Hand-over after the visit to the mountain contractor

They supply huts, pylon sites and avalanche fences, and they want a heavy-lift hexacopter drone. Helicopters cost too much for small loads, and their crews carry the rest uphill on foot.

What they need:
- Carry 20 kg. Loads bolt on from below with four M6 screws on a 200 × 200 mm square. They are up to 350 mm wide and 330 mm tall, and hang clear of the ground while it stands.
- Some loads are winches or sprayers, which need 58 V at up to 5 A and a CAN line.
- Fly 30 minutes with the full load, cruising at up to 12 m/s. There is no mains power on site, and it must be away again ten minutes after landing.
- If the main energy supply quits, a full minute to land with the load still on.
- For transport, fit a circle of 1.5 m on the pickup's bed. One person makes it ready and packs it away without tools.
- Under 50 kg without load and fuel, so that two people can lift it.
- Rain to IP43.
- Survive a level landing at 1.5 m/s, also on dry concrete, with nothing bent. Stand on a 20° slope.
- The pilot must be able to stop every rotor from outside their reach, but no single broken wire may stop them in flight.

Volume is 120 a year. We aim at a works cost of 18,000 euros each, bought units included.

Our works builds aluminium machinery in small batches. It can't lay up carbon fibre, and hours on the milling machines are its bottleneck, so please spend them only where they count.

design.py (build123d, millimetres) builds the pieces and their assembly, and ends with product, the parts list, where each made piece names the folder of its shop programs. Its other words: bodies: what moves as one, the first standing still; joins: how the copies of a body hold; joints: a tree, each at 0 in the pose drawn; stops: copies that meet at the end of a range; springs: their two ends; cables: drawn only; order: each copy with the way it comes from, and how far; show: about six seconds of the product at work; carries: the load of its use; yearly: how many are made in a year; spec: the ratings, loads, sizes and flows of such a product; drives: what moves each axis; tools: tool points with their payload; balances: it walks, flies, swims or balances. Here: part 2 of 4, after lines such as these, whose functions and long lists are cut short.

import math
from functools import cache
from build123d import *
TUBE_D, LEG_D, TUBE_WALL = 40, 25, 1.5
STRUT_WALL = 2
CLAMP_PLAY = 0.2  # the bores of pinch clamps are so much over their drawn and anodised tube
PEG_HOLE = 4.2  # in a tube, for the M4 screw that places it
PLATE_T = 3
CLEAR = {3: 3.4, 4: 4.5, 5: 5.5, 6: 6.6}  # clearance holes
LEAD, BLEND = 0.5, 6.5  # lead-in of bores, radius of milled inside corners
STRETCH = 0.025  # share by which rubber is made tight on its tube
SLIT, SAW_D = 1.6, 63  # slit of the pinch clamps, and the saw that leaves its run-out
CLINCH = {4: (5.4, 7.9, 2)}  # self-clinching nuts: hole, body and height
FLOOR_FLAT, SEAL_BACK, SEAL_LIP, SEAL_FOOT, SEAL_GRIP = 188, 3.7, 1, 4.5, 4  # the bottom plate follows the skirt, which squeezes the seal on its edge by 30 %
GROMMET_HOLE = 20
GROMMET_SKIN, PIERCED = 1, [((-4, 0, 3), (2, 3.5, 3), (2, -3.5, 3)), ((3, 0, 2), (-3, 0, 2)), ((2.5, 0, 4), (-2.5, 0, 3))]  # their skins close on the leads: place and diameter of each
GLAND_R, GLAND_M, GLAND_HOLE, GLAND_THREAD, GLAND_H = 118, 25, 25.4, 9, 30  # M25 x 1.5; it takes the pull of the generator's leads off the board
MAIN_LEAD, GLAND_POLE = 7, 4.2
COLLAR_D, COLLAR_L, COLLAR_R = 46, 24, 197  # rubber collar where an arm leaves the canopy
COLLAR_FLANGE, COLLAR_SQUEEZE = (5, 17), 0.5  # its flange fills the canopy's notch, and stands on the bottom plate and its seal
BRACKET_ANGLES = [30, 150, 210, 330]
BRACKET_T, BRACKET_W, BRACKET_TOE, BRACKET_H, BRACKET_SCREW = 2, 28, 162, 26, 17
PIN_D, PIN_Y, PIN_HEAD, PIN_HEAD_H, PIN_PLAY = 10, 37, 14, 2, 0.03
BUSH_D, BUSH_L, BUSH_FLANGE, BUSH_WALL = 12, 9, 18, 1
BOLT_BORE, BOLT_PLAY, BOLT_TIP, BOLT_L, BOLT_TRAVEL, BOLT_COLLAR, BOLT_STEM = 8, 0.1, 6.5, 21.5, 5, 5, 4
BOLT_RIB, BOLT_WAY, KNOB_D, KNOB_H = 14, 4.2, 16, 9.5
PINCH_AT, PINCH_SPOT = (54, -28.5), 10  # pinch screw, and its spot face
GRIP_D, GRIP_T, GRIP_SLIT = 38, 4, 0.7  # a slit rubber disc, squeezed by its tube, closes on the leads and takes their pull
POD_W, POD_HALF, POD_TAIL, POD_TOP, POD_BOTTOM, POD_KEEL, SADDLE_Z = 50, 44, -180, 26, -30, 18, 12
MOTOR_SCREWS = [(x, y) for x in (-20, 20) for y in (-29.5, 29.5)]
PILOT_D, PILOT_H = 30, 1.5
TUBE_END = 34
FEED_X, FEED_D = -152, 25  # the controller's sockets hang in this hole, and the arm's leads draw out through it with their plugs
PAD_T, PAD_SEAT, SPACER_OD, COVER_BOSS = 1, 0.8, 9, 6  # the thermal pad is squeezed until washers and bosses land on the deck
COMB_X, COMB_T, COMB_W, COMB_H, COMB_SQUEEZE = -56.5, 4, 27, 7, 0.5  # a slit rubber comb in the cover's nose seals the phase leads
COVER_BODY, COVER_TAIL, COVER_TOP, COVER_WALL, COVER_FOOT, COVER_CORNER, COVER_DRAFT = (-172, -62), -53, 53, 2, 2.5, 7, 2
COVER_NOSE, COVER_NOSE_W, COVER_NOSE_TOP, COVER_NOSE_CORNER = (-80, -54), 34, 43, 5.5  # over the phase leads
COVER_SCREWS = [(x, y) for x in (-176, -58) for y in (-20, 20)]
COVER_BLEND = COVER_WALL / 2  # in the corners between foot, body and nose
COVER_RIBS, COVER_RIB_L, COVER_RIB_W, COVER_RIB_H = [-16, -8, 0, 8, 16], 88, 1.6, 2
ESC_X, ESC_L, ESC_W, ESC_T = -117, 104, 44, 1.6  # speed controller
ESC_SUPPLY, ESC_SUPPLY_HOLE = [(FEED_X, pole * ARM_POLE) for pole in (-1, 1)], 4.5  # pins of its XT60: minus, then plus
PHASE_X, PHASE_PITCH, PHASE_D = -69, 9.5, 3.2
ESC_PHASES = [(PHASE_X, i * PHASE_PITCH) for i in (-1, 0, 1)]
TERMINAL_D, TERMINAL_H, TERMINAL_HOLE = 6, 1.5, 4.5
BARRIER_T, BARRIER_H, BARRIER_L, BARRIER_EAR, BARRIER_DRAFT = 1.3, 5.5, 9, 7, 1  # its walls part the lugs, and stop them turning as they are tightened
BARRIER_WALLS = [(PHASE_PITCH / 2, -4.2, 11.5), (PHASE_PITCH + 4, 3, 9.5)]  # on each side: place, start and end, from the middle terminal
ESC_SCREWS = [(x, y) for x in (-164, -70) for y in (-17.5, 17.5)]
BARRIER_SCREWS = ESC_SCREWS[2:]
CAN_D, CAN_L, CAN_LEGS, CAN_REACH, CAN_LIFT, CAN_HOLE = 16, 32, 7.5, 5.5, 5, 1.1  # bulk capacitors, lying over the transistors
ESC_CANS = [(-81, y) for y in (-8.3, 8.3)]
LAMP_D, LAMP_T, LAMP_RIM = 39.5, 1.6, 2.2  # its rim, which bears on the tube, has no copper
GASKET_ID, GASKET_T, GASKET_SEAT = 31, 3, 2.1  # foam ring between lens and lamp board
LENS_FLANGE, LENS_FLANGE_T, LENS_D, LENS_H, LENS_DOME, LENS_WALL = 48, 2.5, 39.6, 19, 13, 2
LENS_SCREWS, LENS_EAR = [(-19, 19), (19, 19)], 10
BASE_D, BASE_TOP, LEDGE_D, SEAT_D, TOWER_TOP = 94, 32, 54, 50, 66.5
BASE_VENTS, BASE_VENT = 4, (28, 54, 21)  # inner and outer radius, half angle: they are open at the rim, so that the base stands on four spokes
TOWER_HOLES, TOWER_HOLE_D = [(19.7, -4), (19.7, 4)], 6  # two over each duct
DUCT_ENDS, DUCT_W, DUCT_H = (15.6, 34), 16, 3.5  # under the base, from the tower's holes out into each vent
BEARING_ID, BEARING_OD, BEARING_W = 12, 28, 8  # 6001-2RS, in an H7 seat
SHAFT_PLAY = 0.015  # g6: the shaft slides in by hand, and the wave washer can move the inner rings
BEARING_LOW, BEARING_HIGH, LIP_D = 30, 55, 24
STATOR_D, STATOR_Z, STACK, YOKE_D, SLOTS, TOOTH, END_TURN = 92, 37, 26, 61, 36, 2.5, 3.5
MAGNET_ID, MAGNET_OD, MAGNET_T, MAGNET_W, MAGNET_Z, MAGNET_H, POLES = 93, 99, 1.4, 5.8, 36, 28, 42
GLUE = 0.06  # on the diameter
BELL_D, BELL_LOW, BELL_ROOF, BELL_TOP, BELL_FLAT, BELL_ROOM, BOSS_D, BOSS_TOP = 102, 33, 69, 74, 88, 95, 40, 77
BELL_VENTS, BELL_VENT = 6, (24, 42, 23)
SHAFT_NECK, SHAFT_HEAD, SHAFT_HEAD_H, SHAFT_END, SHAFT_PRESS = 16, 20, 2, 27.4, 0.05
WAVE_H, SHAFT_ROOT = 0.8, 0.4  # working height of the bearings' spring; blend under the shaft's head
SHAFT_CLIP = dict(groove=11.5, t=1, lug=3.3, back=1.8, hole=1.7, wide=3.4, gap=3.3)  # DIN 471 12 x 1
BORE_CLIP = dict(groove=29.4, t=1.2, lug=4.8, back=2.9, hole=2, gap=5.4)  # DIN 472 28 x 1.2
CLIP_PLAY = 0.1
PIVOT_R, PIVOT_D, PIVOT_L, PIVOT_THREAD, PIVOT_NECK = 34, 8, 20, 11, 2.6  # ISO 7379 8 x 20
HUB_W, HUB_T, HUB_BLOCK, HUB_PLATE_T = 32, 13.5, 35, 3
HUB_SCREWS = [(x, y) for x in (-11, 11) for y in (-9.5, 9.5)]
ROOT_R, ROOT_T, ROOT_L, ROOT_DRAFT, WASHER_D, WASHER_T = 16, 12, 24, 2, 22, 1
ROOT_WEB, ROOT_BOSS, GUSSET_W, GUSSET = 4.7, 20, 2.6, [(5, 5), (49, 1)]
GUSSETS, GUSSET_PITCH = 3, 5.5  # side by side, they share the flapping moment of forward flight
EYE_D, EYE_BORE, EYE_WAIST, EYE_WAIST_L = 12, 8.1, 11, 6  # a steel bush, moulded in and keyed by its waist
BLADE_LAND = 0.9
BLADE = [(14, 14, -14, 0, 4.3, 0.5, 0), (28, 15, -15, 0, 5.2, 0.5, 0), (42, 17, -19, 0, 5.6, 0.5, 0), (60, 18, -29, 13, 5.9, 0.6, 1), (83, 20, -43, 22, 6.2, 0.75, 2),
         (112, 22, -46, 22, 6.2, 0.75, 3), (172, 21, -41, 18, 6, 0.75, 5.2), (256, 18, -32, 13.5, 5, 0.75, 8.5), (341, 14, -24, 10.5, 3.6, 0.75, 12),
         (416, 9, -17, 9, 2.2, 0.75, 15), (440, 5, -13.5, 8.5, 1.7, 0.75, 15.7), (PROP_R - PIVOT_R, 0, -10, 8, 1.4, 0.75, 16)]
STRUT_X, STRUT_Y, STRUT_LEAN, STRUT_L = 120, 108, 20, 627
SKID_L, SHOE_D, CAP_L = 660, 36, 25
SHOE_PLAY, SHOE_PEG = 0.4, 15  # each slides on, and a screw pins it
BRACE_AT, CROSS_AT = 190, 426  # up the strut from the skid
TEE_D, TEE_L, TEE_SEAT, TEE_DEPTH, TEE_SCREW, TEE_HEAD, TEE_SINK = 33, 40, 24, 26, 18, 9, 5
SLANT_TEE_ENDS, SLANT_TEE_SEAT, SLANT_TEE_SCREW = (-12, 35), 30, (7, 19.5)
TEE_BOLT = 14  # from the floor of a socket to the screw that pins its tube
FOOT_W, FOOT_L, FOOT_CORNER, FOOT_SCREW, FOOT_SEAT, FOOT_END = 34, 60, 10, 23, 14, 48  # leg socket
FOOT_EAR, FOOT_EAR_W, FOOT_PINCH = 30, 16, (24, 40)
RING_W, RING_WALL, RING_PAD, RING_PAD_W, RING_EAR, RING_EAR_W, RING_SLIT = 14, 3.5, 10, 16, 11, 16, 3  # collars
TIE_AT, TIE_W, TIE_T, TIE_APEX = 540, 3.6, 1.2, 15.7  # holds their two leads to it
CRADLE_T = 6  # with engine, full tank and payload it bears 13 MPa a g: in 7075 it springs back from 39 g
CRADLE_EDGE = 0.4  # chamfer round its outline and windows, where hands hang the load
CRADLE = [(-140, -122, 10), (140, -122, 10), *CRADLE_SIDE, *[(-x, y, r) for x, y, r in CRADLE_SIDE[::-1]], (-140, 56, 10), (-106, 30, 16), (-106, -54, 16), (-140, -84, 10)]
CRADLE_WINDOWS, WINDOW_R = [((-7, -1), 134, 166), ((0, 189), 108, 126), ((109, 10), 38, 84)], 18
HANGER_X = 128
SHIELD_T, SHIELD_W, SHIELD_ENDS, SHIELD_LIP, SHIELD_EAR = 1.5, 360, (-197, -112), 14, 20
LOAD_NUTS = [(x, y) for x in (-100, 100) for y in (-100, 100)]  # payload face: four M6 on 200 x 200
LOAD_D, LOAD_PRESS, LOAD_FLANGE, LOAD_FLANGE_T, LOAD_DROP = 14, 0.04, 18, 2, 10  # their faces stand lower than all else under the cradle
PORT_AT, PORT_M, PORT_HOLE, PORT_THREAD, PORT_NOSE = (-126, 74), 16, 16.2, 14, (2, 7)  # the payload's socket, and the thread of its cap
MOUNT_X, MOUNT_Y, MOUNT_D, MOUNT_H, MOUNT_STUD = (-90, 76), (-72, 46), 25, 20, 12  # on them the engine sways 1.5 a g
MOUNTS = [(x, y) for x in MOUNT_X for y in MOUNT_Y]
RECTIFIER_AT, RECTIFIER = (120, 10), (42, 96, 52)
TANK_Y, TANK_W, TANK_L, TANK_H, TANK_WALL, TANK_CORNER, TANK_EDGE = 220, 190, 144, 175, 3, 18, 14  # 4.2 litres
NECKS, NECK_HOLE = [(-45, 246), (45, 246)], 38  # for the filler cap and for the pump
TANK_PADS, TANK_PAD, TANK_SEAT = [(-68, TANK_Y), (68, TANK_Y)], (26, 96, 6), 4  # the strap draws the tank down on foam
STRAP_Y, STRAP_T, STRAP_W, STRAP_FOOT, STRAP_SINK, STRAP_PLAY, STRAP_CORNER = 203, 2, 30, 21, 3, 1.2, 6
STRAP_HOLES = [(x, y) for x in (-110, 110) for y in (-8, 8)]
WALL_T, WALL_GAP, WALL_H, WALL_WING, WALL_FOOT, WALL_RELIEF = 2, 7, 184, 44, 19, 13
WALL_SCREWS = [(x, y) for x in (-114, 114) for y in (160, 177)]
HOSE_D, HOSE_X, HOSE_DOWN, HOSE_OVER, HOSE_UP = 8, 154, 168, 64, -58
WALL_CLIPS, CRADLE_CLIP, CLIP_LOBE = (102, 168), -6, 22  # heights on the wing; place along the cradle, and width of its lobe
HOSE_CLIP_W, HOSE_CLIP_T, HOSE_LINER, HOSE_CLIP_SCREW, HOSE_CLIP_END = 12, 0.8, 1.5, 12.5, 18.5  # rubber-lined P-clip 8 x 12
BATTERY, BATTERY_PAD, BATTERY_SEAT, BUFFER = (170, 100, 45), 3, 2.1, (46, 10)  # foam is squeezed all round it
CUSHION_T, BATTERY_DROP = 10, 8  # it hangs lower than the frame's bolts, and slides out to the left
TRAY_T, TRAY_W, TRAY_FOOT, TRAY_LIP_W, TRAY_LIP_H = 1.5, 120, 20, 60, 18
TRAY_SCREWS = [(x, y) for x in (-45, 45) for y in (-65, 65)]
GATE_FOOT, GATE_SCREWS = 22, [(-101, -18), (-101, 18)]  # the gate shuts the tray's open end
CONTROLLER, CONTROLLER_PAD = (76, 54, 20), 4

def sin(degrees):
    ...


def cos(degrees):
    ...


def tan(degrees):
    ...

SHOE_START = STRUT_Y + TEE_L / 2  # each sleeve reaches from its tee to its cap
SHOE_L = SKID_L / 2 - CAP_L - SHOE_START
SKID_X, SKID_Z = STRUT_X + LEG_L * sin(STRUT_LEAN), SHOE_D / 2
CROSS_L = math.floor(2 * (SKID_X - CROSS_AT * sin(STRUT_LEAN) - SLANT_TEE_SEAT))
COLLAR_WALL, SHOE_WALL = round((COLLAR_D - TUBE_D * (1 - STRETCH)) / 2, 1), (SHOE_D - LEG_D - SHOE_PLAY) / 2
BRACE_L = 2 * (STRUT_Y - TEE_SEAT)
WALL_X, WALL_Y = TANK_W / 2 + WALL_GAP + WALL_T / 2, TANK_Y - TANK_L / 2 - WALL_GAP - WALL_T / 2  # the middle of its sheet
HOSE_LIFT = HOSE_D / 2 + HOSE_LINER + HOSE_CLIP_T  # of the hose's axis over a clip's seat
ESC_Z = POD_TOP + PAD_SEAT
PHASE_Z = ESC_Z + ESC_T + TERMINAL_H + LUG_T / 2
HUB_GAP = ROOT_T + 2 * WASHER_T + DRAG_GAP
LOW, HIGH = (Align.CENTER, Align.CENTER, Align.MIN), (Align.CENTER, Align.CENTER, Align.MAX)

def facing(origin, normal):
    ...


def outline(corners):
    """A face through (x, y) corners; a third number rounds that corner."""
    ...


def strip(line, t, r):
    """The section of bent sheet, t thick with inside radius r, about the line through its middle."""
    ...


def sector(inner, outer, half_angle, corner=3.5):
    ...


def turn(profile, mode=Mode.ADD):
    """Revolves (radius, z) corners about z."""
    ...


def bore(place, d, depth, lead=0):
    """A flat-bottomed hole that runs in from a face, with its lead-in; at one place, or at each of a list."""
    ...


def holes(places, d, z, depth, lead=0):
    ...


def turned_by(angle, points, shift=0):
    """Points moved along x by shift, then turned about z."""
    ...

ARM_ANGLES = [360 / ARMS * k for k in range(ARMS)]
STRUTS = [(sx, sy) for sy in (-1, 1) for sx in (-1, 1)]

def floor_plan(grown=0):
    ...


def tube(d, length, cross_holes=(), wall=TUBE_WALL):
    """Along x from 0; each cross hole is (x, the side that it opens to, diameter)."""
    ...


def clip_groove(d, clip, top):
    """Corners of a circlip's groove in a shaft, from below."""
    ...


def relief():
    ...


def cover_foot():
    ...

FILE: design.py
@cache
def make_thermal_pad():
    """Carries the controller's heat into the deck, and seals its cover."""
    with BuildPart() as pad:
        with BuildSketch():
            add(cover_foot())
            add(relief(), mode=Mode.SUBTRACT)
            with Locations(*[(x + math.copysign(5, x - ESC_X), y) for x, y in COVER_SCREWS]):
                SlotCenterToCenter(10, COVER_BOSS + 0.6, mode=Mode.SUBTRACT)
        extrude(amount=PAD_T)
        holes(ESC_SCREWS, SPACER_OD + 0.4, PAD_T, PAD_T)
        bore(Pos(FEED_X, 0, PAD_T), FEED_D + 2, PAD_T)
    return pad.part


def cover_notch(height=COMB_H):
    return outline([(-COMB_W / 2 - 0.4, 0), (COMB_W / 2 + 0.4, 0), (COMB_W / 2, height), (-COMB_W / 2, height)])


@cache
def make_phase_comb():
    """Drawn flat; its slits open downward, so that the cover lifts off the leads."""
    with BuildPart() as comb:
        with BuildSketch():
            add(cover_notch(COMB_H + COMB_SQUEEZE))
            with Locations(*[(y, PHASE_Z - ESC_Z + COMB_SQUEEZE) for _, y in ESC_PHASES]):
                Circle(PHASE_D / 2, mode=Mode.SUBTRACT)
                Rectangle(GRIP_SLIT, COMB_H, align=(Align.CENTER, Align.MAX), mode=Mode.SUBTRACT)
        extrude(amount=COMB_T)
    return comb.part


@cache
def make_phase_barrier():
    """Lies round the terminals, under the controller's two front screws."""
    with BuildPart() as barrier:
        with BuildSketch():
            with Locations((PHASE_X, 0)):
                RectangleRounded(BARRIER_L, 2 * BARRIER_WALLS[-1][0] + 2 * BARRIER_T, 0.5)
            SlotCenterPoint((BARRIER_SCREWS[0][0], 0), BARRIER_SCREWS[0], BARRIER_EAR)
        extrude(amount=BARRIER_T)
        with BuildSketch():
            for y, start, end in BARRIER_WALLS:
                with Locations(*[(PHASE_X + (start + end) / 2, side * y) for side in (-1, 1)]):
                    SlotOverall(end - start, BARRIER_T)
        extrude(amount=BARRIER_H, taper=BARRIER_DRAFT)
        holes(ESC_PHASES, TERMINAL_D + 0.4, BARRIER_T, BARRIER_T)
        holes(BARRIER_SCREWS, CLEAR[3], BARRIER_T, BARRIER_T)
    return barrier.part


def cover_gap():
    with BuildPart(mode=Mode.PRIVATE) as gap:
        extrude(Plane.YZ.offset(COMB_X - 1) * cover_notch(), COMB_T + 1)
    return gap.part


def cover_body(inset):
    with BuildPart(mode=Mode.PRIVATE) as body:
        for ends, width, top, corner in ((COVER_BODY, POD_W, COVER_TOP, COVER_CORNER), (COVER_NOSE, COVER_NOSE_W, COVER_NOSE_TOP, COVER_NOSE_CORNER)):
            with BuildPart() as hump:
                with BuildSketch():
                    with Locations((sum(ends) / 2, 0)):
                        RectangleRounded(ends[1] - ends[0] - 2 * inset, width - 2 * inset, corner - inset)
                extrude(amount=top - ESC_Z - inset, taper=COVER_DRAFT)
                fillet(hump.edges().group_by(Axis.Z)[-1], corner - 2 - inset)
        fillet(body.edges(Select.NEW).filter_by(lambda edge: edge.center().Z > COVER_FOOT), COVER_BLEND + inset)
    return body.part


@cache
def make_controller_cover():
    with BuildPart() as cover:
        add(cover_body(0))
        with BuildSketch():
            offset(cover_foot(), 2 * COVER_BLEND)
        extrude(amount=COVER_FOOT)
        fillet(cover.faces().filter_by(Plane.XY).sort_by(Axis.Z)[1].inner_wires()[0].edges(), COVER_BLEND)
        extrude(cover_foot(), COVER_TOP - ESC_Z, taper=COVER_DRAFT, mode=Mode.INTERSECT)
        with BuildSketch(Plane.XY.offset(COVER_TOP - ESC_Z)):
            with Locations(*[(sum(COVER_BODY) / 2, y) for y in COVER_RIBS]):
                SlotOverall(COVER_RIB_L, COVER_RIB_W)
        extrude(amount=COVER_RIB_H, taper=COVER_DRAFT)
        add(cover_body(COVER_WALL), mode=Mode.SUBTRACT)
        add(cover_gap(), mode=Mode.SUBTRACT)
        with BuildSketch():
            with Locations(*COVER_SCREWS):
                Circle(COVER_BOSS / 2)
        extrude(amount=-PAD_SEAT, taper=COVER_DRAFT)
        holes(COVER_SCREWS, CLEAR[3], COVER_FOOT, COVER_FOOT + PAD_SEAT)
        holes(COVER_SCREWS, COVER_BOSS, COVER_FOOT + COVER_BLEND, COVER_BLEND)  # flat seats for the screws' heads
    return cover.part


CAN_PINS = [[(x + CAN_REACH, y + s * math.copysign(CAN_LEGS / 2, y)) for s in (-1, 1)] for x, y in ESC_CANS]  # plus poles inward


@cache
def make_speed_controller():
    with BuildPart() as board:
        with BuildSketch():
            RectangleRounded(ESC_L, ESC_W, 4)
        extrude(amount=ESC_T)
        for places, d in [(ESC_SCREWS, 3.2), (ESC_SUPPLY, ESC_SUPPLY_HOLE), (ESC_PHASES, TERMINAL_HOLE), *[(pins, CAN_HOLE) for pins in CAN_PINS]]:
            holes([(x - ESC_X, y) for x, y in places], d, ESC_T, ESC_T)
    return board.part


@cache
def make_lamp_board():
    with BuildPart() as board:
        Cylinder(LAMP_D / 2, LAMP_T, align=LOW)
    return board.part


def lens_flange():
    with BuildSketch(mode=Mode.PRIVATE) as flange:
        Circle(LENS_FLANGE / 2)
        for x, y in LENS_SCREWS:
            SlotCenterPoint((x / 2, y / 2), (x, y), LENS_EAR)
        fillet(flange.vertices().filter_by(lambda v: v.Y > 1 and abs(math.hypot(v.X, v.Y) - LENS_FLANGE / 2) < 0.01), 2)
        with Locations(*LENS_SCREWS):
            Circle(CLEAR[3] / 2, mode=Mode.SUBTRACT)
    return flange.sketch


LENS_SPIGOT = POD_HALF - TUBE_END - LAMP_T - GASKET_SEAT


def lens_room():
    r = LENS_D / 2 - LENS_WALL
    with BuildPart(mode=Mode.PRIVATE) as room:
        turn([(0, -LENS_SPIGOT), (r + 0.2, -LENS_SPIGOT), (r - 0.5, LENS_H - LENS_WALL, LENS_DOME - LENS_WALL), (0, LENS_H - LENS_WALL)])
    return room.part


@cache
def make_lens():
    """Its flange lands on the pod; its spigot squeezes the gasket, which holds the lamp board against the end of the tube."""
    r = LENS_D / 2
    with BuildPart() as lens:
        extrude(lens_flange(), LENS_FLANGE_T)
        turn([(0, -LENS_SPIGOT), (r - 0.3, -LENS_SPIGOT), (r, 0), (r + 2, 0), (r + 2, LENS_FLANGE_T), (r, LENS_FLANGE_T, 0.8), (r - 0.5, LENS_H, LENS_DOME), (0, LENS_H)])
        add(lens_room(), mode=Mode.SUBTRACT)
    return lens.part


@cache
def make_lens_gasket():
    with BuildPart() as gasket:
        Cylinder(LAMP_D / 2, GASKET_T, align=LOW)
        bore(Pos(0, 0, GASKET_T), GASKET_ID, GASKET_T)
    return gasket.part


# ---------------------------------------------------------------- motor
CLIP_Z = BEARING_HIGH + BEARING_W
CARRIER_OUTSIDE = [((PILOT_D - 0.1) / 2 - 0.3, POD_TOP - PILOT_H), ((PILOT_D - 0.1) / 2, POD_TOP - PILOT_H + 0.3), ((PILOT_D - 0.1) / 2, POD_TOP),
                   (BASE_D / 2 - 1, POD_TOP), (BASE_D / 2, POD_TOP + 1), (BASE_D / 2, BASE_TOP - LEAD), (BASE_D / 2 - LEAD, BASE_TOP), (LEDGE_D / 2, BASE_TOP),
                   (LEDGE_D / 2, STATOR_Z), ((SEAT_D - GLUE) / 2, STATOR_Z), ((SEAT_D - GLUE) / 2, TOWER_TOP - 1), ((SEAT_D - GLUE) / 2 - 1, TOWER_TOP)]
CARRIER_BORE = [(BEARING_OD / 2 + LEAD, TOWER_TOP), (BEARING_OD / 2, TOWER_TOP - LEAD), (BEARING_OD / 2, BEARING_LOW), (LIP_D / 2, BEARING_LOW), (LIP_D / 2, POD_TOP - PILOT_H)]
TOWER_PATTERN = [p for k in range(BASE_VENTS) for p in turned_by(360 / BASE_VENTS * k, TOWER_HOLES)]


def duct():
    with BuildSketch(mode=Mode.PRIVATE) as way:
        with Locations((sum(DUCT_ENDS) / 2, 0)):
            RectangleRounded(DUCT_ENDS[1] - DUCT_ENDS[0], DUCT_W, 3.5)
    return way.sketch


@cache
def make_stator_carrier():
    with BuildPart() as carrier:
        turn(CARRIER_OUTSIDE + CARRIER_BORE)
        bore(Pos(0, 0, CLIP_Z + BORE_CLIP["t"] + CLIP_PLAY), BORE_CLIP["groove"], BORE_CLIP["t"] + CLIP_PLAY)
        with BuildSketch(Plane.XY.offset(POD_TOP)):
            with PolarLocations(0, BASE_VENTS):
                add(sector(*BASE_VENT))
        extrude(amount=BASE_TOP - POD_TOP, mode=Mode.SUBTRACT)
        with BuildSketch(Plane.XY.offset(POD_TOP)):
            with PolarLocations(0, BASE_VENTS):
                add(duct())
        extrude(amount=DUCT_H, mode=Mode.SUBTRACT)
        holes(TOWER_PATTERN, TOWER_HOLE_D, TOWER_TOP, TOWER_TOP)
        holes(MOTOR_SCREWS, 4, BASE_TOP, BASE_TOP)
    return carrier.part


SPACER_L, SPACER_D = BEARING_HIGH - BEARING_LOW - BEARING_W, BEARING_OD - 0.2
SHAFT_SPACER = (BEARING_ID + 0.2, 16, SPACER_L - 0.15)  # shorter than the outer one, so that the wave washer preloads the bearings


def spacer(inside, outside, length):
    with BuildPart() as piece:
        Cylinder(outside / 2, length, align=LOW)
        chamfer(piece.edges().group_by(Axis.Z)[-1], 0.3)
        bore(Pos(0, 0, length), inside, length)
    return piece.part


@cache
def make_bearing_spacer():
    return spacer(LIP_D, SPACER_D, SPACER_L)


@cache
def make_shaft_spacer():
    return spacer(*SHAFT_SPACER)


BELL_OUTSIDE = [(BELL_D / 2 - 0.3, BELL_LOW), (BELL_D / 2, BELL_LOW + 0.3), (BELL_D / 2, BELL_ROOF), (BELL_FLAT / 2, BELL_TOP), (BOSS_D / 2, BELL_TOP),
                (BOSS_D / 2, BOSS_TOP - LEAD), (BOSS_D / 2 - LEAD, BOSS_TOP)]
BELL_INSIDE = [((MAGNET_OD + GLUE) / 2 + LEAD, BELL_LOW), ((MAGNET_OD + GLUE) / 2, BELL_LOW + LEAD), ((MAGNET_OD + GLUE) / 2, MAGNET_Z + MAGNET_H),
               (BELL_ROOM / 2, MAGNET_Z + MAGNET_H), (BELL_ROOM / 2, BELL_ROOF)]


@cache
def make_rotor_bell():
    with BuildPart() as bell:
        turn(BELL_OUTSIDE + [(0, BOSS_TOP), (0, BELL_ROOF)] + BELL_INSIDE[::-1])
        bore(Pos(0, 0, BOSS_TOP), SHAFT_NECK, BOSS_TOP, LEAD)
        with BuildSketch(Plane.XY.offset(BELL_ROOF)):
            with PolarLocations(0, BELL_VENTS):
                add(sector(*BELL_VENT))
        extrude(amount=BELL_TOP - BELL_ROOF, mode=Mode.SUBTRACT)
        holes(HUB_SCREWS, 4, BOSS_TOP, BOSS_TOP - BELL_ROOF)
    return bell.part


SHAFT_SHOULDER, SHAFT_TOP = CLIP_Z + WAVE_H, BOSS_TOP + SHAFT_HEAD_H


def shaft_profile(stock=0):
    """With stock on the two seats for grinding."""
    seat, neck, head = (BEARING_ID - SHAFT_PLAY) / 2 + stock, (SHAFT_NECK + SHAFT_PRESS) / 2 + stock, (SHAFT_HEAD - 0.1) / 2
    return [(0, SHAFT_END), (seat - stock - LEAD, SHAFT_END), (seat, SHAFT_END + LEAD + stock), *clip_groove(2 * seat, SHAFT_CLIP, BEARING_LOW + CLIP_PLAY),
            (seat, SHAFT_SHOULDER), (neck - stock - LEAD, SHAFT_SHOULDER), (neck, SHAFT_SHOULDER + LEAD + stock),
            (neck, BOSS_TOP - SHAFT_ROOT + stock), (neck - stock + SHAFT_ROOT, BOSS_TOP), (head, BOSS_TOP), (head, SHAFT_TOP), (0, SHAFT_TOP)]


@cache
def make_rotor_shaft():
    with BuildPart() as shaft:
        turn(shaft_profile())
    return shaft.part


@cache
def make_stator_stack():
    with BuildPart() as stack:
        with BuildSketch(Plane.XY.offset(STATOR_Z)):
            Circle(YOKE_D / 2)
            with PolarLocations(0, SLOTS):
                Polygon((YOKE_D / 2 - 1, -TOOTH / 2), (STATOR_D / 2 - 1.5, -TOOTH / 2), (STATOR_D / 2 - 0.1, -3), (STATOR_D / 2 - 0.1, 3),
                        (STATOR_D / 2 - 1.5, TOOTH / 2), (YOKE_D / 2 - 1, TOOTH / 2), align=None)
            Circle(SEAT_D / 2, mode=Mode.SUBTRACT)
        extrude(amount=STACK)
    return stack.part


@cache
def make_stator_windings():
    start, length = YOKE_D / 2 + 0.5, (STATOR_D - YOKE_D) / 2 - 2.2
    with BuildPart(mode=Mode.PRIVATE) as coil:
        with BuildSketch(Plane.YZ.offset(start)):
            with Locations((0, STATOR_Z + STACK / 2)):
                SlotOverall(STACK + 2 * END_TURN, 2 * TOOTH, rotation=90)
                Rectangle(TOOTH, STACK, mode=Mode.SUBTRACT)
        extrude(amount=length)
    with BuildPart() as windings:
        with PolarLocations(0, SLOTS):
            add(coil.part)
        turn([(start + 2, STATOR_Z - 2.5), (start + 5, STATOR_Z - 2.5), (start + 5, STATOR_Z - 1.5), (start + 2, STATOR_Z - 1.5)])  # links between the coils
    return windings.part


@cache
def make_magnet_ring():
    with BuildPart() as ring:
        with BuildSketch(Plane.XY.offset(MAGNET_Z)):
            Circle(MAGNET_OD / 2)
            Circle(MAGNET_ID / 2 + MAGNET_T, mode=Mode.SUBTRACT)
            with PolarLocations(MAGNET_ID / 2, POLES):
                Rectangle(MAGNET_T + 0.2, MAGNET_W, align=(Align.MIN, Align.CENTER))
        extrude(amount=MAGNET_H)
    return ring.part


# ---------------------------------------------------------------- propeller
PIVOTS = [(-PIVOT_R, 0), (PIVOT_R, 0)]
PIVOT_SINK, PIVOT_HOLE, HUB_PILOT = PIVOT_L - HUB_PLATE_T - HUB_GAP, PIVOT_D + 0.1, SHAFT_HEAD_H + 0.2


@cache
def make_hub():
    with BuildPart() as hub:
        with BuildSketch():
            SlotCenterToCenter(2 * PIVOT_R, HUB_W)
        extrude(amount=HUB_T)
        Box(HUB_BLOCK, HUB_W, HUB_T + HUB_GAP, align=LOW)
        bore(Rot(180, 0, 0), SHAFT_HEAD, HUB_PILOT, LEAD)
        holes(HUB_SCREWS, CLEAR[4], HUB_T + HUB_GAP, HUB_T + HUB_GAP)
        holes(PIVOTS, PIVOT_HOLE, HUB_T, PIVOT_SINK, 0.3)
        holes(PIVOTS, 6, HUB_T, HUB_T)
    return hub.part


@cache
def make_hub_plate():
    with BuildPart() as plate:
        with BuildSketch():
            SlotCenterToCenter(2 * PIVOT_R, HUB_W)
        extrude(amount=HUB_PLATE_T)
        holes(HUB_SCREWS, CLEAR[4], HUB_PLATE_T, HUB_PLATE_T)
        holes(PIVOTS, PIVOT_HOLE, HUB_PLATE_T, HUB_PLATE_T)
    return plate.part


@cache
def make_blade_washer():
    with BuildPart() as washer:
        Cylinder(WASHER_D / 2, WASHER_T, align=LOW)
        bore(Pos(0, 0, WASHER_T), PIVOT_D + 0.4, WASHER_T)
    return washer.part

def blade_rows(count=30):
    """The blade's stations, closer together toward both ends, on curves that never overshoot the given rows."""
    rates = [[(v - u) / (b[0] - a[0]) for u, v in zip(a, b)] for a, b in zip(BLADE, BLADE[1:])]
    slopes = [rates[0], *([2 * p * q / (p + q) if p * q > 0 else 0 for p, q in zip(a, b)] for a, b in zip(rates, rates[1:])), rates[-1]]
    rows = []
    for i in range(count):
        x = BLADE[0][0] + (BLADE[-1][0] - BLADE[0][0]) * (1 - cos(180 * i / (count - 1)) + 2 * i / (count - 1)) / 4
        k = max(j for j in range(len(BLADE) - 1) if BLADE[j][0] <= x)
        h = BLADE[k + 1][0] - BLADE[k][0]
        t = (x - BLADE[k][0]) / h
        rows.append([(1 + 2 * t) * (1 - t) ** 2 * a + t * (1 - t) ** 2 * h * p + t * t * (3 - 2 * t) * b + t * t * (t - 1) * h * q
                     for a, b, p, q in zip(BLADE[k], BLADE[k + 1], slopes[k], slopes[k + 1])])
    return rows


def aerofoil(x, nose, tail, pitch, thickness, above, rise):
    """A section with a narrow land at each edge, where the mould parts."""
    def skin(side, share):
        ys = [(c, nose + (tail - nose) * c) for c in (0, 0.04, 0.12, 0.3, 0.5, 0.75, 1)]
        return [Vector(x, y, rise + y * tan(pitch) + side * (BLADE_LAND / 2 + share * (thickness - BLADE_LAND) * 2.23 * c**0.4 * (1 - c) ** 0.9)) for c, y in ys]
    upper, lower = skin(1, above), skin(-1, 1 - above)
    steps = [0, 0.06, 0.15, 0.32, 0.52, 0.76, 1]
    return Wire([Edge.make_spline(upper, parameters=steps), Edge.make_line(upper[-1], lower[-1]),
                 Edge.make_spline(lower[::-1], parameters=[1 - s for s in steps[::-1]]), Edge.make_line(lower[0], upper[0])])


EYE_OUTSIDE = [(d / 2, s * z) for s, order in ((-1, 1), (1, -1)) for d, z in [(EYE_D, ROOT_T / 2), (EYE_D, EYE_WAIST_L / 2), (EYE_WAIST, EYE_WAIST_L / 2)][::order]]


@cache
def make_blade_bush():
    with BuildPart() as bush:
        turn([(0, -ROOT_T / 2), *EYE_OUTSIDE, (0, ROOT_T / 2)])
        bore(Pos(0, 0, ROOT_T / 2), EYE_BORE, ROOT_T, 0.3)
        bore(Pos(0, 0, -ROOT_T / 2) * Rot(180, 0, 0), EYE_BORE, ROOT_T, 0.3)
    return bush.part


@cache
def make_blade_ccw():
    """Along x from its pivot; the leading edge is toward +y."""
    with BuildPart() as blade:
        with BuildSketch():
            with Locations((ROOT_L / 2, 0)):
                SlotCenterToCenter(ROOT_L, 2 * ROOT_R)
        extrude(amount=ROOT_WEB / 2, both=True, taper=ROOT_DRAFT)
        with BuildSketch():
            Circle(ROOT_BOSS / 2)
        extrude(amount=ROOT_T / 2, both=True, taper=ROOT_DRAFT)
        for i in range(GUSSETS):
            plane = Plane.XZ.offset((i - (GUSSETS - 1) / 2) * GUSSET_PITCH)
            extrude(plane * outline(GUSSET + [(x, -z) for x, z in GUSSET[::-1]]), GUSSET_W / 2, both=True)
        add(Solid.make_loft([aerofoil(*row) for row in blade_rows()]))
        turn([(0, -ROOT_T / 2), *EYE_OUTSIDE, (0, ROOT_T / 2)], Mode.SUBTRACT)
    return blade.part


@cache
def make_blade_cw():
    with BuildPart() as blade:
        mirror(make_blade_ccw(), about=Plane.XZ)
    return blade.part


# ---------------------------------------------------------------- undercarriage
def across(places, side):
    """Holes through both walls."""
    return [(x, tuple(s * v for v in side), PEG_HOLE) for x in places for s in (-1, 1)]


# A screw stands in each tube at each fitting; where the strut is bent most, its hole lies in the neutral plane
CROSS_BOLT = SKID_X - CROSS_AT * sin(STRUT_LEAN) - SLANT_TEE_SEAT - TEE_BOLT
STRUT_HOLES = [*across([TEE_BOLT, BRACE_AT - TEE_SEAT], (0, 0, 1)), (CROSS_AT - TEE_SEAT, (0, -1, 0), PEG_HOLE), (STRUT_L - TEE_BOLT, (0, 1, 0), PEG_HOLE)]
SKID_HOLES = [(SKID_L / 2 + s * y, (0, 0, 1), PEG_HOLE) for s in (-1, 1) for y in (STRUT_Y, SHOE_START + SHOE_PEG)]
BRACE_HOLES = across([TEE_BOLT, BRACE_L - TEE_BOLT], (0, 0, 1))
CROSS_HOLES = across([CROSS_L / 2 - CROSS_BOLT, CROSS_L / 2 + CROSS_BOLT], (0, 1, 0))


@cache
def make_strut():
    return tube(LEG_D, STRUT_L, STRUT_HOLES, STRUT_WALL)


@cache
def make_skid():
    return tube(LEG_D, SKID_L, SKID_HOLES)


@cache
def make_brace():
    return tube(LEG_D, BRACE_L, BRACE_HOLES)


@cache
def make_cross_tube():
    return tube(LEG_D, CROSS_L, CROSS_HOLES)


@cache
def make_skid_sleeve():
    return tube(SHOE_D, SHOE_L, [(SHOE_PEG, (0, 0, 1), 4)], SHOE_WALL)


TEE_STOCK, TEE_NECK, LEG_BORE = 60, TEE_D - 1, LEG_D + CLAMP_PLAY


def tee_section():
    with BuildSketch(mode=Mode.PRIVATE) as section:
        Circle(TEE_D / 2)
        Rectangle(TEE_D, TEE_STOCK, align=(Align.CENTER, Align.MIN))
        Circle(LEG_BORE / 2, mode=Mode.SUBTRACT)
    return Plane.XZ * section.sketch


def tee_bolt(slant, seat):
    return (seat + TEE_BOLT) * sin(slant), (seat + TEE_BOLT) * cos(slant)


def tee(slant, ends, seat, screw):
    """One tube runs through along y, placed by a peg screw and pinched by a screw across the slit; the other stands in the socket, which a bolt through it draws shut."""
    socket = Rot(-slant, 0, 0)
    with BuildPart() as piece:
        extrude(Pos(0, ends[1], 0) * tee_section(), ends[1] - ends[0])
        split(bisect_by=Plane(socket * Pos(0, 0, seat)), keep=Keep.BOTTOM)
        with Locations(socket * Pos(0, 0, seat - 1)):
            Cylinder(TEE_NECK / 2, TEE_DEPTH + 1, align=LOW)
        bore(socket * Pos(0, 0, seat + TEE_DEPTH), LEG_BORE, TEE_DEPTH, LEAD)
        for y, outward in zip(ends, (-1, 1)):
            bore(facing((0, y, 0), (0, outward, 0)), LEG_BORE, 2 * LEAD, LEAD)
        Box(SLIT, 200, 100, align=LOW, mode=Mode.SUBTRACT)
        side = facing((TEE_D / 2, *screw), (1, 0, 0))
        bore(side, TEE_HEAD, TEE_SINK)
        bore(side, CLEAR[5], TEE_D / 2)
        bore(side, 5, TEE_D)
        bore(facing((TEE_D / 2, 0, 0), (1, 0, 0)), 4, TEE_D / 2)
        bore(facing((TEE_D / 2, *tee_bolt(slant, seat)), (1, 0, 0)), PEG_HOLE, TEE_D)
    return piece.part


@cache
def make_tee():
    return tee(0, (-TEE_L / 2, TEE_L / 2), TEE_SEAT, (0, TEE_SCREW))


@cache
def make_slant_tee():
    return tee(STRUT_LEAN, SLANT_TEE_ENDS, SLANT_TEE_SEAT, SLANT_TEE_SCREW)


FOOT_TOP = Rot(0, -STRUT_LEAN + 180, 0)  # the face that bears on the bottom plate
FOOT_SAW = (38, 33)  # where the saw's centre stops


def foot_section(neck):
    """Of the leg socket's neck or of its foot, each with the ear."""
    with BuildSketch(mode=Mode.PRIVATE) as section:
        if neck:
            Circle(TEE_D / 2)
        else:
            RectangleRounded(FOOT_W, FOOT_L, FOOT_CORNER)
        Rectangle(FOOT_EAR, FOOT_EAR_W, align=(Align.MIN, Align.CENTER))
        fillet(section.vertices().filter_by(lambda v: 1 < abs(v.Y) < FOOT_EAR_W and v.X < FOOT_EAR), BLEND)
        fillet(section.vertices().group_by(Axis.X)[-1], 2)
    return Plane.XY.offset(FOOT_SEAT) * section.sketch


@cache
def make_leg_socket():
    """The strut comes in along z, from above as drawn."""
    with BuildPart() as socket:
        extrude(foot_section(False), -2 * FOOT_SEAT)
        extrude(foot_section(True), FOOT_END - FOOT_SEAT)
        split(bisect_by=Plane(FOOT_TOP), keep=Keep.BOTTOM)
        bore(Pos(0, 0, FOOT_END), LEG_BORE, FOOT_END - FOOT_SEAT, LEAD)
        bore(facing((0, -TEE_D / 2, FOOT_SEAT + TEE_BOLT), (0, -1, 0)), 4, TEE_D / 2)
        with BuildSketch(Plane.XZ):
            with Locations((FOOT_SAW[0], FOOT_SAW[1] + FOOT_END)):
                SlotCenterToCenter(2 * FOOT_END, SAW_D, rotation=90)
        extrude(amount=SLIT / 2, both=True, mode=Mode.SUBTRACT)
        ear = facing((FOOT_PINCH[0], -FOOT_EAR_W / 2, FOOT_PINCH[1]), (0, -1, 0))
        bore(ear.offset(10), PINCH_SPOT, 10)
        bore(ear, CLEAR[5], FOOT_EAR_W / 2)
        bore(ear, 5, 2 * FOOT_EAR_W)
        for y in (-FOOT_SCREW, FOOT_SCREW):
            bore(FOOT_TOP * Pos(0, y, 0), 6, 2 * FOOT_SEAT)
    return socket.part


def ring_screw_z(d):
    return -(d / 2 + RING_WALL + RING_EAR - 4.5)


def ring_section(d):
    outer = d / 2 + RING_WALL
    with BuildSketch(mode=Mode.PRIVATE) as section:
        Circle(outer)
        Rectangle(RING_PAD_W, d / 2 + RING_PAD, align=(Align.CENTER, Align.MIN))
        Rectangle(RING_EAR_W, outer + RING_EAR, align=(Align.CENTER, Align.MAX))
        fillet(section.vertices().filter_by(lambda v: 1 < abs(v.Y) < outer), BLEND)
        fillet(section.vertices().filter_by(lambda v: abs(v.Y) > outer + 5), 1.5)
        Circle((d + CLAMP_PLAY) / 2, mode=Mode.SUBTRACT)
    return Plane.YZ * section.sketch


def ring(d):
    """A pinch collar about x, with a tapped pad on top."""
    with BuildPart() as collar:
        extrude(ring_section(d), RING_W / 2, both=True)
        for s in (-1, 1):
            bore(facing((s * RING_W / 2, 0, 0), (s, 0, 0)), d + CLAMP_PLAY, 2 * LEAD, LEAD)
        Box(RING_W, RING_SLIT, 2 * d, align=HIGH, mode=Mode.SUBTRACT)
        bore(Pos(0, 0, d / 2 + RING_PAD), 6, d / 2)
        ear = facing((0, -RING_EAR_W / 2, ring_screw_z(d)), (0, -1, 0))
        bore(ear, CLEAR[4], RING_EAR_W / 2)
        bore(ear, 4, RING_EAR_W)
    return collar.part


@cache
def make_arm_ring():
    return ring(TUBE_D)


@cache
def make_leg_ring():
    return ring(LEG_D)


# ---------------------------------------------------------------- belly
HANGERS = [(sx * HANGER_X, sy * STRUT_Y) for sx, sy in STRUTS]
STRAP_SCREWS = [(x, STRAP_Y + y) for x, y in STRAP_HOLES]
RECTIFIER_SCREWS = [(RECTIFIER_AT[0], RECTIFIER_AT[1] + s * (RECTIFIER[1] / 2 + 6)) for s in (-1, 1)]
CRADLE_BOLTS = RECTIFIER_SCREWS + WALL_SCREWS + STRAP_SCREWS
LOBE_SCREW = (HOSE_X + HOSE_CLIP_SCREW, CRADLE_CLIP)


@cache
def cradle_plan():
    with BuildSketch(mode=Mode.PRIVATE) as plan:
        add(outline(CRADLE))
        SlotCenterPoint((HOSE_X - CLIP_LOBE / 2, CRADLE_CLIP), LOBE_SCREW, CLIP_LOBE)
        fillet(plan.vertices().filter_by(lambda v: 0 < v.X < HOSE_X and abs(v.Y - CRADLE_CLIP) < CLIP_LOBE), BLEND)
        for place, width, length in CRADLE_WINDOWS:
            with Locations(place):
                RectangleRounded(width, length, WINDOW_R, mode=Mode.SUBTRACT)
    return plan.sketch


@cache
def make_cradle_plate():
    with BuildPart() as plate:
        extrude(cradle_plan(), CRADLE_T)
        chamfer(plate.faces().filter_by(Plane.XY).edges(), CRADLE_EDGE)
        for places, d in [(HANGERS + MOUNTS, CLEAR[6]), (LOAD_NUTS, LOAD_D), ([PORT_AT], PORT_HOLE), (CRADLE_BOLTS, CLEAR[4]), ([LOBE_SCREW], CLEAR[5])]:
            holes(places, d, CRADLE_T, CRADLE_T)
    return plate.part


@cache
def make_heat_shield():
    """Keeps the muffler's heat off the load."""
    front, rear = SHIELD_ENDS
    with BuildPart() as shield:
        extrude(Plane.YZ * strip([(rear, SHIELD_T / 2), (front, SHIELD_T / 2), (front, SHIELD_LIP)], SHIELD_T, SHIELD_T), SHIELD_W / 2, both=True)
        with BuildSketch():
            for x, y in HANGERS[:2]:
                SlotCenterPoint((x, y - SHIELD_EAR), (x, y), SHIELD_EAR)
        extrude(amount=SHIELD_T)
        holes(HANGERS[:2], CLEAR[6], SHIELD_T, SHIELD_T)
    return shield.part


LOAD_R, LOAD_END = (LOAD_D + LOAD_PRESS) / 2, -CRADLE_T - LOAD_DROP
LOAD_PROFILE = [(LOAD_R - LEAD, LOAD_END), (LOAD_R - 0.1, LOAD_END + LEAD), (LOAD_R - 0.1, -CRADLE_T - 1), (LOAD_R, -CRADLE_T - 0.5), (LOAD_R, 0), (LOAD_FLANGE / 2, 0), (LOAD_FLANGE / 2, LOAD_FLANGE_T)]


@cache
def make_load_nut():
    """Pressed through the cradle from above: the load hangs on its flange, and seats on its end."""
    with BuildPart() as nut:
        turn([(3, LOAD_END), *LOAD_PROFILE, (3, LOAD_FLANGE_T)])
    return nut.part


@cache
def tank_form(inset):
    """The tank as a full body, set in by inset."""
    with BuildPart(mode=Mode.PRIVATE) as form:
        with BuildSketch(Plane.YZ):
            with Locations((TANK_Y, TANK_H / 2)):
                RectangleRounded(TANK_L - 2 * inset, TANK_H - 2 * inset, TANK_CORNER - inset)
        extrude(amount=TANK_W / 2 - inset, both=True)
        fillet(form.faces().filter_by(Axis.X).edges(), TANK_EDGE - inset)
        with BuildSketch(Plane.YZ):  # the strap lies in this
            with Locations((STRAP_Y, TANK_H - STRAP_SINK)):
                Rectangle(STRAP_W + 2 * STRAP_PLAY, 10, align=(Align.CENTER, Align.MIN))
            if inset:
                offset(amount=inset)
        extrude(amount=TANK_W, both=True, mode=Mode.SUBTRACT)
    return form.part


@cache
def make_fuel_tank():
    with BuildPart() as tank:
        add(tank_form(0))
        add(tank_form(TANK_WALL), mode=Mode.SUBTRACT)
        holes(NECKS, NECK_HOLE, TANK_H, 2 * TANK_WALL)
    return tank.part


@cache
def make_tank_pad():
    with BuildPart() as pad:
        with BuildSketch():
            RectangleRounded(*TANK_PAD[:2], 4)
        extrude(amount=TANK_PAD[2])
    return pad.part


def top_hat(width, height, foot, t, corner=0):
    """The middle line of a strap over something of that width and height; it may take each corner in two bends."""
    x, z = (width + t) / 2, height + t / 2
    side = [*([(x - corner, z)] if corner else []), (x, z - corner), (x, t / 2), (x + foot, t / 2)]
    return [(-u, v) for u, v in side[::-1]] + side


STRAP_H, TRAY_DEPTH = TANK_SEAT + TANK_H - STRAP_SINK, BATTERY_DROP + BATTERY[2] + BATTERY_SEAT
STRAP_LINE = top_hat(TANK_W + 2 * STRAP_PLAY, STRAP_H, STRAP_FOOT, STRAP_T, STRAP_CORNER)
TRAY_LINE = top_hat(BATTERY[1] + 2 * BATTERY_SEAT, TRAY_DEPTH, TRAY_FOOT, TRAY_T)
TRAY_END = BATTERY[0] / 2 + BATTERY_SEAT + TRAY_T / 2
TRAY_LIP = [(x, TRAY_DEPTH + TRAY_T / 2 - h) for x, h in ((0, 0), (TRAY_END, 0), (TRAY_END, TRAY_LIP_H))]
GATE_LINE = [(-TRAY_END - GATE_FOOT, TRAY_T / 2), (-TRAY_END, TRAY_T / 2), (-TRAY_END, TRAY_DEPTH)]


@cache
def make_tank_strap():
    with BuildPart() as strap:
        extrude(Plane.XZ * strip(STRAP_LINE, STRAP_T, STRAP_T), STRAP_W / 2, both=True)
        holes(STRAP_HOLES, CLEAR[4], STRAP_T, STRAP_T)
    return strap.part


WALL_LINE = [(-WALL_X, WALL_Y + WALL_WING), (-WALL_X, WALL_Y), (WALL_X, WALL_Y), (WALL_X, WALL_Y + WALL_WING)]
WALL_LOW = 2 * WALL_T  # where the feet's bends begin
WALL_FEET = [[(s * WALL_X, WALL_H), (s * WALL_X, WALL_T / 2), (s * (WALL_X + WALL_FOOT), WALL_T / 2)] for s in (-1, 1)]


@cache
def make_firewall():
    """Its two wings reach round the tank's corners, and stand on feet that are turned outward."""
    with BuildPart() as wall:
        extrude(Plane.XY.offset(WALL_LOW) * strip(WALL_LINE, WALL_T, WALL_T), WALL_H - WALL_LOW)
        for line in WALL_FEET:
            extrude(Plane.XZ.offset(-WALL_Y - WALL_WING) * strip(line, WALL_T, WALL_T), WALL_WING - WALL_RELIEF)
        holes(WALL_SCREWS, CLEAR[4], WALL_T, WALL_T)
        bore([facing((WALL_X + WALL_T, HOSE_DOWN - HOSE_CLIP_SCREW, z), (1, 0, 0)) for z in WALL_CLIPS], CLEAR[5], 2 * WALL_T)
    return wall.part


@cache
def make_battery_tray():
    """Drawn with its feet down; it hangs under the bottom plate, where its closed floor keeps the engine's heat off the battery."""
    with BuildPart() as tray:
        extrude(Plane.YZ * strip(TRAY_LINE, TRAY_T, TRAY_T), TRAY_W / 2, both=True)
        extrude(Plane.XZ * strip(TRAY_LIP, TRAY_T, TRAY_T), TRAY_LIP_W / 2, both=True)
        holes(TRAY_SCREWS, CLEAR[4], TRAY_T, TRAY_T)
    return tray.part


@cache
def make_battery_gate():
    with BuildPart() as gate:
        extrude(Plane.XZ * strip(GATE_LINE, TRAY_T, TRAY_T), TRAY_LIP_W / 2, both=True)
        holes(GATE_SCREWS, CLEAR[4], TRAY_T, TRAY_T)
    return gate.part


def battery_foam(t):
    with BuildPart() as pad:
        with BuildSketch():
            RectangleRounded(TRAY_W, BATTERY[1] - 10, 5)
        extrude(amount=t)
    return pad.part


@cache
def make_battery_pad():
    return battery_foam(BATTERY_PAD)


@cache
def make_battery_cushion():
    return battery_foam(CUSHION_T)


@cache
def make_battery_buffer():
    with BuildPart() as buffer:
        with BuildSketch():
            RectangleRounded(*BUFFER, 2)
        extrude(amount=BATTERY_PAD)
    return buffer.part


# ---------------------------------------------------------------- standard parts
CAP_HEAD = {3: (5.5, 2.5), 4: (7, 3), 5: (8.5, 4), 6: (10, 5)}  # diameter, key
BUTTON_HEAD = {3: (5.7, 2), 4: (7.6, 2.5), 5: (9.5, 3), 6: (10.5, 4)}
LOCK_NUT = {4: (7, 3.2, 5), 5: (8, 4.7, 6.2)}  # across flats, height of the hexagon and in all


def hexagon(flats):
    with BuildSketch(mode=Mode.PRIVATE) as sketch:
        RegularPolygon(flats / 2, 6, major_radius=False)
    return sketch.sketch


def shank(m, length):
    return [(0, -length), (0.38 * m, -length), (m / 2, 0.12 * m - length), (m / 2, 0)]


@cache
def make_cap_screw(m, length):
    head, key = CAP_HEAD[m]
    with BuildPart() as screw:
        turn(shank(m, length) + [(head / 2, 0), (head / 2, 0.9 * m), (0.45 * head, m), (0, m)])
        extrude(Plane.XY.offset(m) * hexagon(key), -0.55 * m, mode=Mode.SUBTRACT)
    return screw.part


@cache
def make_button_screw(m, length):
    head, key = BUTTON_HEAD[m]
    with BuildPart() as screw:
        turn(shank(m, length) + [(head / 2, 0), (head / 2, 0.1 * m), (0.3 * head, 0.55 * m, 0.4 * m), (0, 0.55 * m)])
        extrude(Plane.XY.offset(0.2 * m) * hexagon(key), m, mode=Mode.SUBTRACT)
    return screw.part


@cache
def make_lock_nut(m):
    flats, body, height = LOCK_NUT[m]
    with BuildPart() as nut:
        extrude(hexagon(flats), body)
        turn([(0, body), (0.47 * flats, body), (0.47 * flats, height - 0.6), (0.4 * flats, height), (0, height)])
        bore(Pos(0, 0, height), m, height)
    return nut.part


@cache
def make_thin_nut(m, flats, height):
    with BuildPart() as nut:
        extrude(hexagon(flats), height)
        bore(Pos(0, 0, height), m, height)
    return nut.part


@cache
def make_knurled_nut():
    with BuildPart() as nut:
        turn([(BOLT_STEM / 2, 0), (KNOB_D / 4, 0), (KNOB_D / 4, KNOB_H - 3.5, 0.5), (KNOB_D / 2, KNOB_H - 3.5, 0.4), (KNOB_D / 2, KNOB_H, 0.4), (BOLT_STEM / 2, KNOB_H)])
    return nut.part


@cache
def make_dowel(d, length):
    with BuildPart() as dowel:
        Cylinder(d / 2, length, align=LOW)
        chamfer(dowel.edges().filter_by(GeomType.CIRCLE), d / 10)
    return dowel.part


@cache
def make_sleeve(inside, outside, length):
    """A washer, a standoff or the inner ring of a bearing."""
    with BuildPart() as sleeve:
        Cylinder(outside / 2, length, align=LOW)
        bore(Pos(0, 0, length), inside, length)
    return sleeve.part


@cache
def make_bearing_outer_ring():
    seal, rim = 8.85, 11.7
    with BuildPart() as outer:
        turn([(seal, 0.3), (rim, 0.3), (rim, 0), (BEARING_OD / 2, 0, 0.3), (BEARING_OD / 2, BEARING_W, 0.3), (rim, BEARING_W), (rim, BEARING_W - 0.3), (seal, BEARING_W - 0.3)])
    return outer.part


@cache
def make_clinch_nut(m):
    hole, body, height = CLINCH[m]
    with BuildPart() as nut:
        turn([(m / 2, -0.9), (hole / 2, -0.9), (hole / 2, 0), (body / 2, 0), (body / 2, height), (m / 2, height)])
    return nut.part


@cache
def make_circlip(groove, t, lug, back, hole, wide, gap):
    inner, across = groove / 2, (gap + wide) / 2
    with BuildPart() as clip:
        with BuildSketch():
            with Locations((0, 0.2 * back)):
                Circle(inner + 0.8 * back)
            with Locations((-across, -0.6 * inner), (across, -0.6 * inner)):
                Rectangle(wide, inner + lug, align=(Align.CENTER, Align.MAX))
            Circle(inner + lug, mode=Mode.INTERSECT)
            Circle(inner, mode=Mode.SUBTRACT)
            Rectangle(gap, inner + 2 * lug, align=(Align.CENTER, Align.MAX), mode=Mode.SUBTRACT)
            down = math.sqrt((inner + lug - hole) ** 2 - across**2)
            with Locations((-across, -down), (across, -down)):
                Circle(hole / 2, mode=Mode.SUBTRACT)
        extrude(amount=t)
    return clip.part


@cache
def make_bore_circlip(groove, t, lug, back, hole, gap):
    outer = groove / 2
    reach, across = outer - lug + hole, gap / 2 + hole
    angle = math.degrees(math.asin(across / reach))
    with BuildPart() as clip:
        with BuildSketch():
            Circle(outer + back)
            with Locations((0, -0.2 * back)):
                Circle(outer - 0.8 * back, mode=Mode.SUBTRACT)
            with Locations(*[Rot(0, 0, s * angle) * Pos(-s * gap / 4, -outer) for s in (-1, 1)]):
                Rectangle(2 * hole + gap / 2, 2 * lug)
            Circle(outer, mode=Mode.INTERSECT)
            Rectangle(gap, 2 * outer, align=(Align.CENTER, Align.MAX), mode=Mode.SUBTRACT)
            with Locations(*[(s * across, -reach * cos(angle)) for s in (-1, 1)]):
                Circle(hole / 2, mode=Mode.SUBTRACT)
        extrude(amount=t)
    return clip.part


@cache
def make_wave_washer(inside, outside, t, height):
    wave = (height - t) / 2
    rims = [Edge.make_spline([(d / 2 * cos(a), d / 2 * sin(a), wave + wave * cos(3 * a)) for a in range(0, 360, 10)], periodic=True) for d in (inside, outside)]
    with BuildPart() as washer:
        extrude(Face.make_surface_from_curves(*rims), amount=t, dir=(0, 0, 1))
    return washer.part


@cache
def make_bush():
    end = BUSH_WALL - BUSH_L
    with BuildPart() as bush:
        turn([(PIN_D / 2, end), (BUSH_D / 2 - 0.2, end), (BUSH_D / 2, end + 0.6), (BUSH_D / 2, 0), (BUSH_FLANGE / 2, 0), (BUSH_FLANGE / 2, BUSH_WALL), (PIN_D / 2, BUSH_WALL, 0.9)])
    return bush.part


@cache
def make_shoulder_screw():
    with BuildPart() as screw:
        turn(shank(6, PIVOT_THREAD)[:-1] + [(3, -PIVOT_NECK), (2.3, -PIVOT_NECK), (2.3, 0), (PIVOT_D / 2 - 0.25, 0), (PIVOT_D / 2, 0.25),
                                            (PIVOT_D / 2, PIVOT_L), (6.5, PIVOT_L), (6.5, PIVOT_L + 5), (6, PIVOT_L + 5.5), (0, PIVOT_L + 5.5)])
        extrude(Plane.XY.offset(PIVOT_L + 5.5) * hexagon(4), -3.3, mode=Mode.SUBTRACT)
    return screw.part


@cache
def make_grommet(pierced=()):
    """Open, or with a skin that is pierced for its leads."""
    r, low = GROMMET_HOLE / 2, -PLATE_T
    with BuildPart() as grommet:
        turn([(7.5, low - 3, 0.4), (r - 0.8, low - 3), (r + 0.8, low - 0.5), (r + 0.8, low), (r, low), (r, 0), (12.5, 0), (12.5, 2, 0.8), (7.5, 2, 0.4)])
        if pierced:
            Cylinder(r, GROMMET_SKIN, align=HIGH)
        for x, y, d in pierced:
            bore(Pos(x, y), d, GROMMET_SKIN)
    return grommet.part


@cache
def make_edge_seal():
    """A channel round the bottom plate's edge. Its bevelled upper lip is cut away at the canopy's brackets and the arms' collars, its foot at the legs' sockets."""
    with BuildPart() as seal:
        extrude(Plane.XY.offset(-SEAL_FOOT) * floor_plan(SEAL_BACK), SEAL_FOOT + PLATE_T + SEAL_LIP)
        chamfer(seal.edges().group_by(Axis.Z)[-1], SEAL_LIP)
        extrude(floor_plan(), PLATE_T, mode=Mode.SUBTRACT)
        extrude(floor_plan(-SEAL_GRIP), 2 * SEAL_FOOT, both=True, mode=Mode.SUBTRACT)
        for angles, width in ((BRACKET_ANGLES, BRACKET_W), (ARM_ANGLES, COLLAR_D + 2 * COLLAR_SQUEEZE)):
            with Locations(*[Rot(0, 0, a) * Pos(FLOOR_FLAT, 0, PLATE_T) for a in angles]):
                Box(FLOOR_FLAT / 2, width, SEAL_LIP, align=LOW, mode=Mode.SUBTRACT)
        with Locations(*[(sx * STRUT_X, sy * STRUT_Y) for sx, sy in STRUTS]):
            Box(2 * FOOT_EAR + 8, FOOT_L + 4, SEAL_FOOT, align=HIGH, mode=Mode.SUBTRACT)
    return seal.part


@cache
def make_cable_gland():
    """Its thread goes through the plate; its cap nut squeezes an insert with two holes."""
    r = GLAND_M / 2
    with BuildPart() as gland:
        turn([(0, -GLAND_THREAD), (r - 0.9, -GLAND_THREAD), (r, 0.9 - GLAND_THREAD), (r, 0), (r, 12), (14, 12), (14, GLAND_H, 4), (0, GLAND_H)])
        for z, height in ((0, 7), (12, 12)):
            extrude(Plane.XY.offset(z) * hexagon(30), height)
        holes([(0, 0)], 18, GLAND_H - 12, GLAND_H)
        holes([(0, pole * GLAND_POLE) for pole in (-1, 1)], MAIN_LEAD, GLAND_H, GLAND_H)
    return gland.part


@cache
def make_cable_tie():
    """Drawn tight round a strut and the leads that lie on it."""
    r = LEG_D / 2
    touch = r * r / TIE_APEX
    with BuildSketch(mode=Mode.PRIVATE) as bundle:
        Circle(r)
        Polygon((0, TIE_APEX), *[(s * math.sqrt(r * r - touch * touch), touch) for s in (-1, 1)], align=None)
    with BuildPart() as tie:
        extrude(offset(bundle.sketch, TIE_T, mode=Mode.PRIVATE), TIE_W / 2, both=True)
        with Locations((-r - 2.3, 0)):
            Box(4.6, 6.4, 6.2)
        extrude(bundle.sketch, TIE_W, both=True, mode=Mode.SUBTRACT)
    return tie.part


@cache
def make_hose_clip():
    """Drawn closed, on its seat; the hose runs along y."""
    legs = 2 * HOSE_CLIP_T
    with BuildPart() as clip:
        with BuildSketch(Plane.XZ):
            Rectangle(HOSE_CLIP_END, legs, align=(Align.MIN, Align.MIN))
            with Locations((0, HOSE_LIFT)):
                Circle(HOSE_LIFT)
                Circle(HOSE_LIFT - HOSE_CLIP_T, mode=Mode.SUBTRACT)
        extrude(amount=HOSE_CLIP_W / 2, both=True)
        fillet(clip.edges().filter_by(Axis.Z).group_by(Axis.X)[-1], 0.4 * HOSE_CLIP_W)
        bore(Pos(HOSE_CLIP_SCREW, 0, legs), 5.3, legs)
    return clip.part


@cache
def make_clip_liner():
    with BuildPart() as liner:
        with BuildSketch(Plane.XZ):
            with Locations((0, HOSE_LIFT)):
                Circle(HOSE_D / 2 + HOSE_LINER)
                Circle(HOSE_D / 2, mode=Mode.SUBTRACT)
        extrude(amount=HOSE_CLIP_W / 2 + 1.2, both=True)
    return liner.part


@cache
def make_skid_cap():
    inside = round(LEG_D / 2 * (1 - STRETCH), 1)
    with BuildPart() as cap:
        turn([(inside, -CAP_L), (LEG_D / 2 + 4, -CAP_L, 1), (LEG_D / 2 + 4, 5, 5), (0, 5), (0, 0), (inside, 0)])
    return cap.part


@cache
def make_mount_plate(stud):
    """An end plate of the rubber mount: with its stud, or with its tapped bush."""
    with BuildPart() as plate:
        if stud:
            turn(shank(6, MOUNT_STUD) + [(MOUNT_D / 2 - 0.3, 0), (MOUNT_D / 2 - 0.3, 2), (0, 2)])
        else:
            turn([(3, 0), (MOUNT_D / 2 - 0.3, 0), (MOUNT_D / 2 - 0.3, 2), (4.7, 2), (4.7, 7), (0, 7), (0, 6), (3, 6)])
    return plate.part


@cache
def make_mount_rubber():
    with BuildPart() as rubber:
        turn([(4.7, 2), (MOUNT_D / 2, 2), (MOUNT_D / 2, MOUNT_H - 2), (0, MOUNT_H - 2), (0, 7), (4.7, 7)])
    return rubber.part


# ---------------------------------------------------------------- bought units
@cache
def make_gnss_aerial():
    with BuildPart() as aerial:
        turn(shank(6, 8) + [(7, 0), (10.5, 4, 1), (10.5, 11, 1), (8.5, 14), (8, 52, 4), (0, 52)])
    return aerial.part


@cache
def make_radio_aerial():
    with BuildPart() as aerial:
        turn(shank(6, 8) + [(6, 0), (6, 8), (5, 10), (4.6, 33, 3), (0, 33)])
    return aerial.part


@cache
def make_video_aerial():
    with BuildPart() as aerial:
        turn(shank(6, 8) + [(6, 0), (6, 17, 2), (11.5, 23, 4), (11.5, 48, 7), (0, 48)])
    return aerial.part


@cache
def make_whip_aerial():
    with BuildPart() as aerial:
        turn(shank(6, 6) + [(5.5, 0), (5.5, 40), (0, 40)])
        with Locations((0, 0, 40)):
            Sphere(7)
            with Locations(Rot(0, -75, 0)):
                Cone(5, 2.5, 92, align=LOW)
    return aerial.part


PLUG, PLUG_Z, PLUG_PITCH, COAX_PITCH = (10, 6, 5), 8, 16, 11  # a keyed signal plug in its socket, its height on a case, and the spacing of flat and of round ones


def case(length, width, height):
    with BuildSketch(mode=Mode.PRIVATE) as plan:
        RectangleRounded(length, width, 4)
    body = extrude(plan.sketch, height)
    chamfer(body.edges().group_by(Axis.Z)[-1], 1.5)


@cache
def make_flight_controller():
    length, width, height = CONTROLLER
    with BuildPart() as unit:
        case(*CONTROLLER)
        with Locations(*[(x, s * width / 2, PLUG_Z) for x in (-PLUG_PITCH, 0, PLUG_PITCH) for s in (-1, 1)]):
            Box(PLUG[0], 2 * PLUG[1], PLUG[2])
        with Locations(*[(s * length / 2, y, PLUG_Z) for y in (-PLUG_PITCH, 0, PLUG_PITCH) for s in (-1, 1)]):
            Box(2 * PLUG[1], PLUG[0], PLUG[2])
    return unit.part
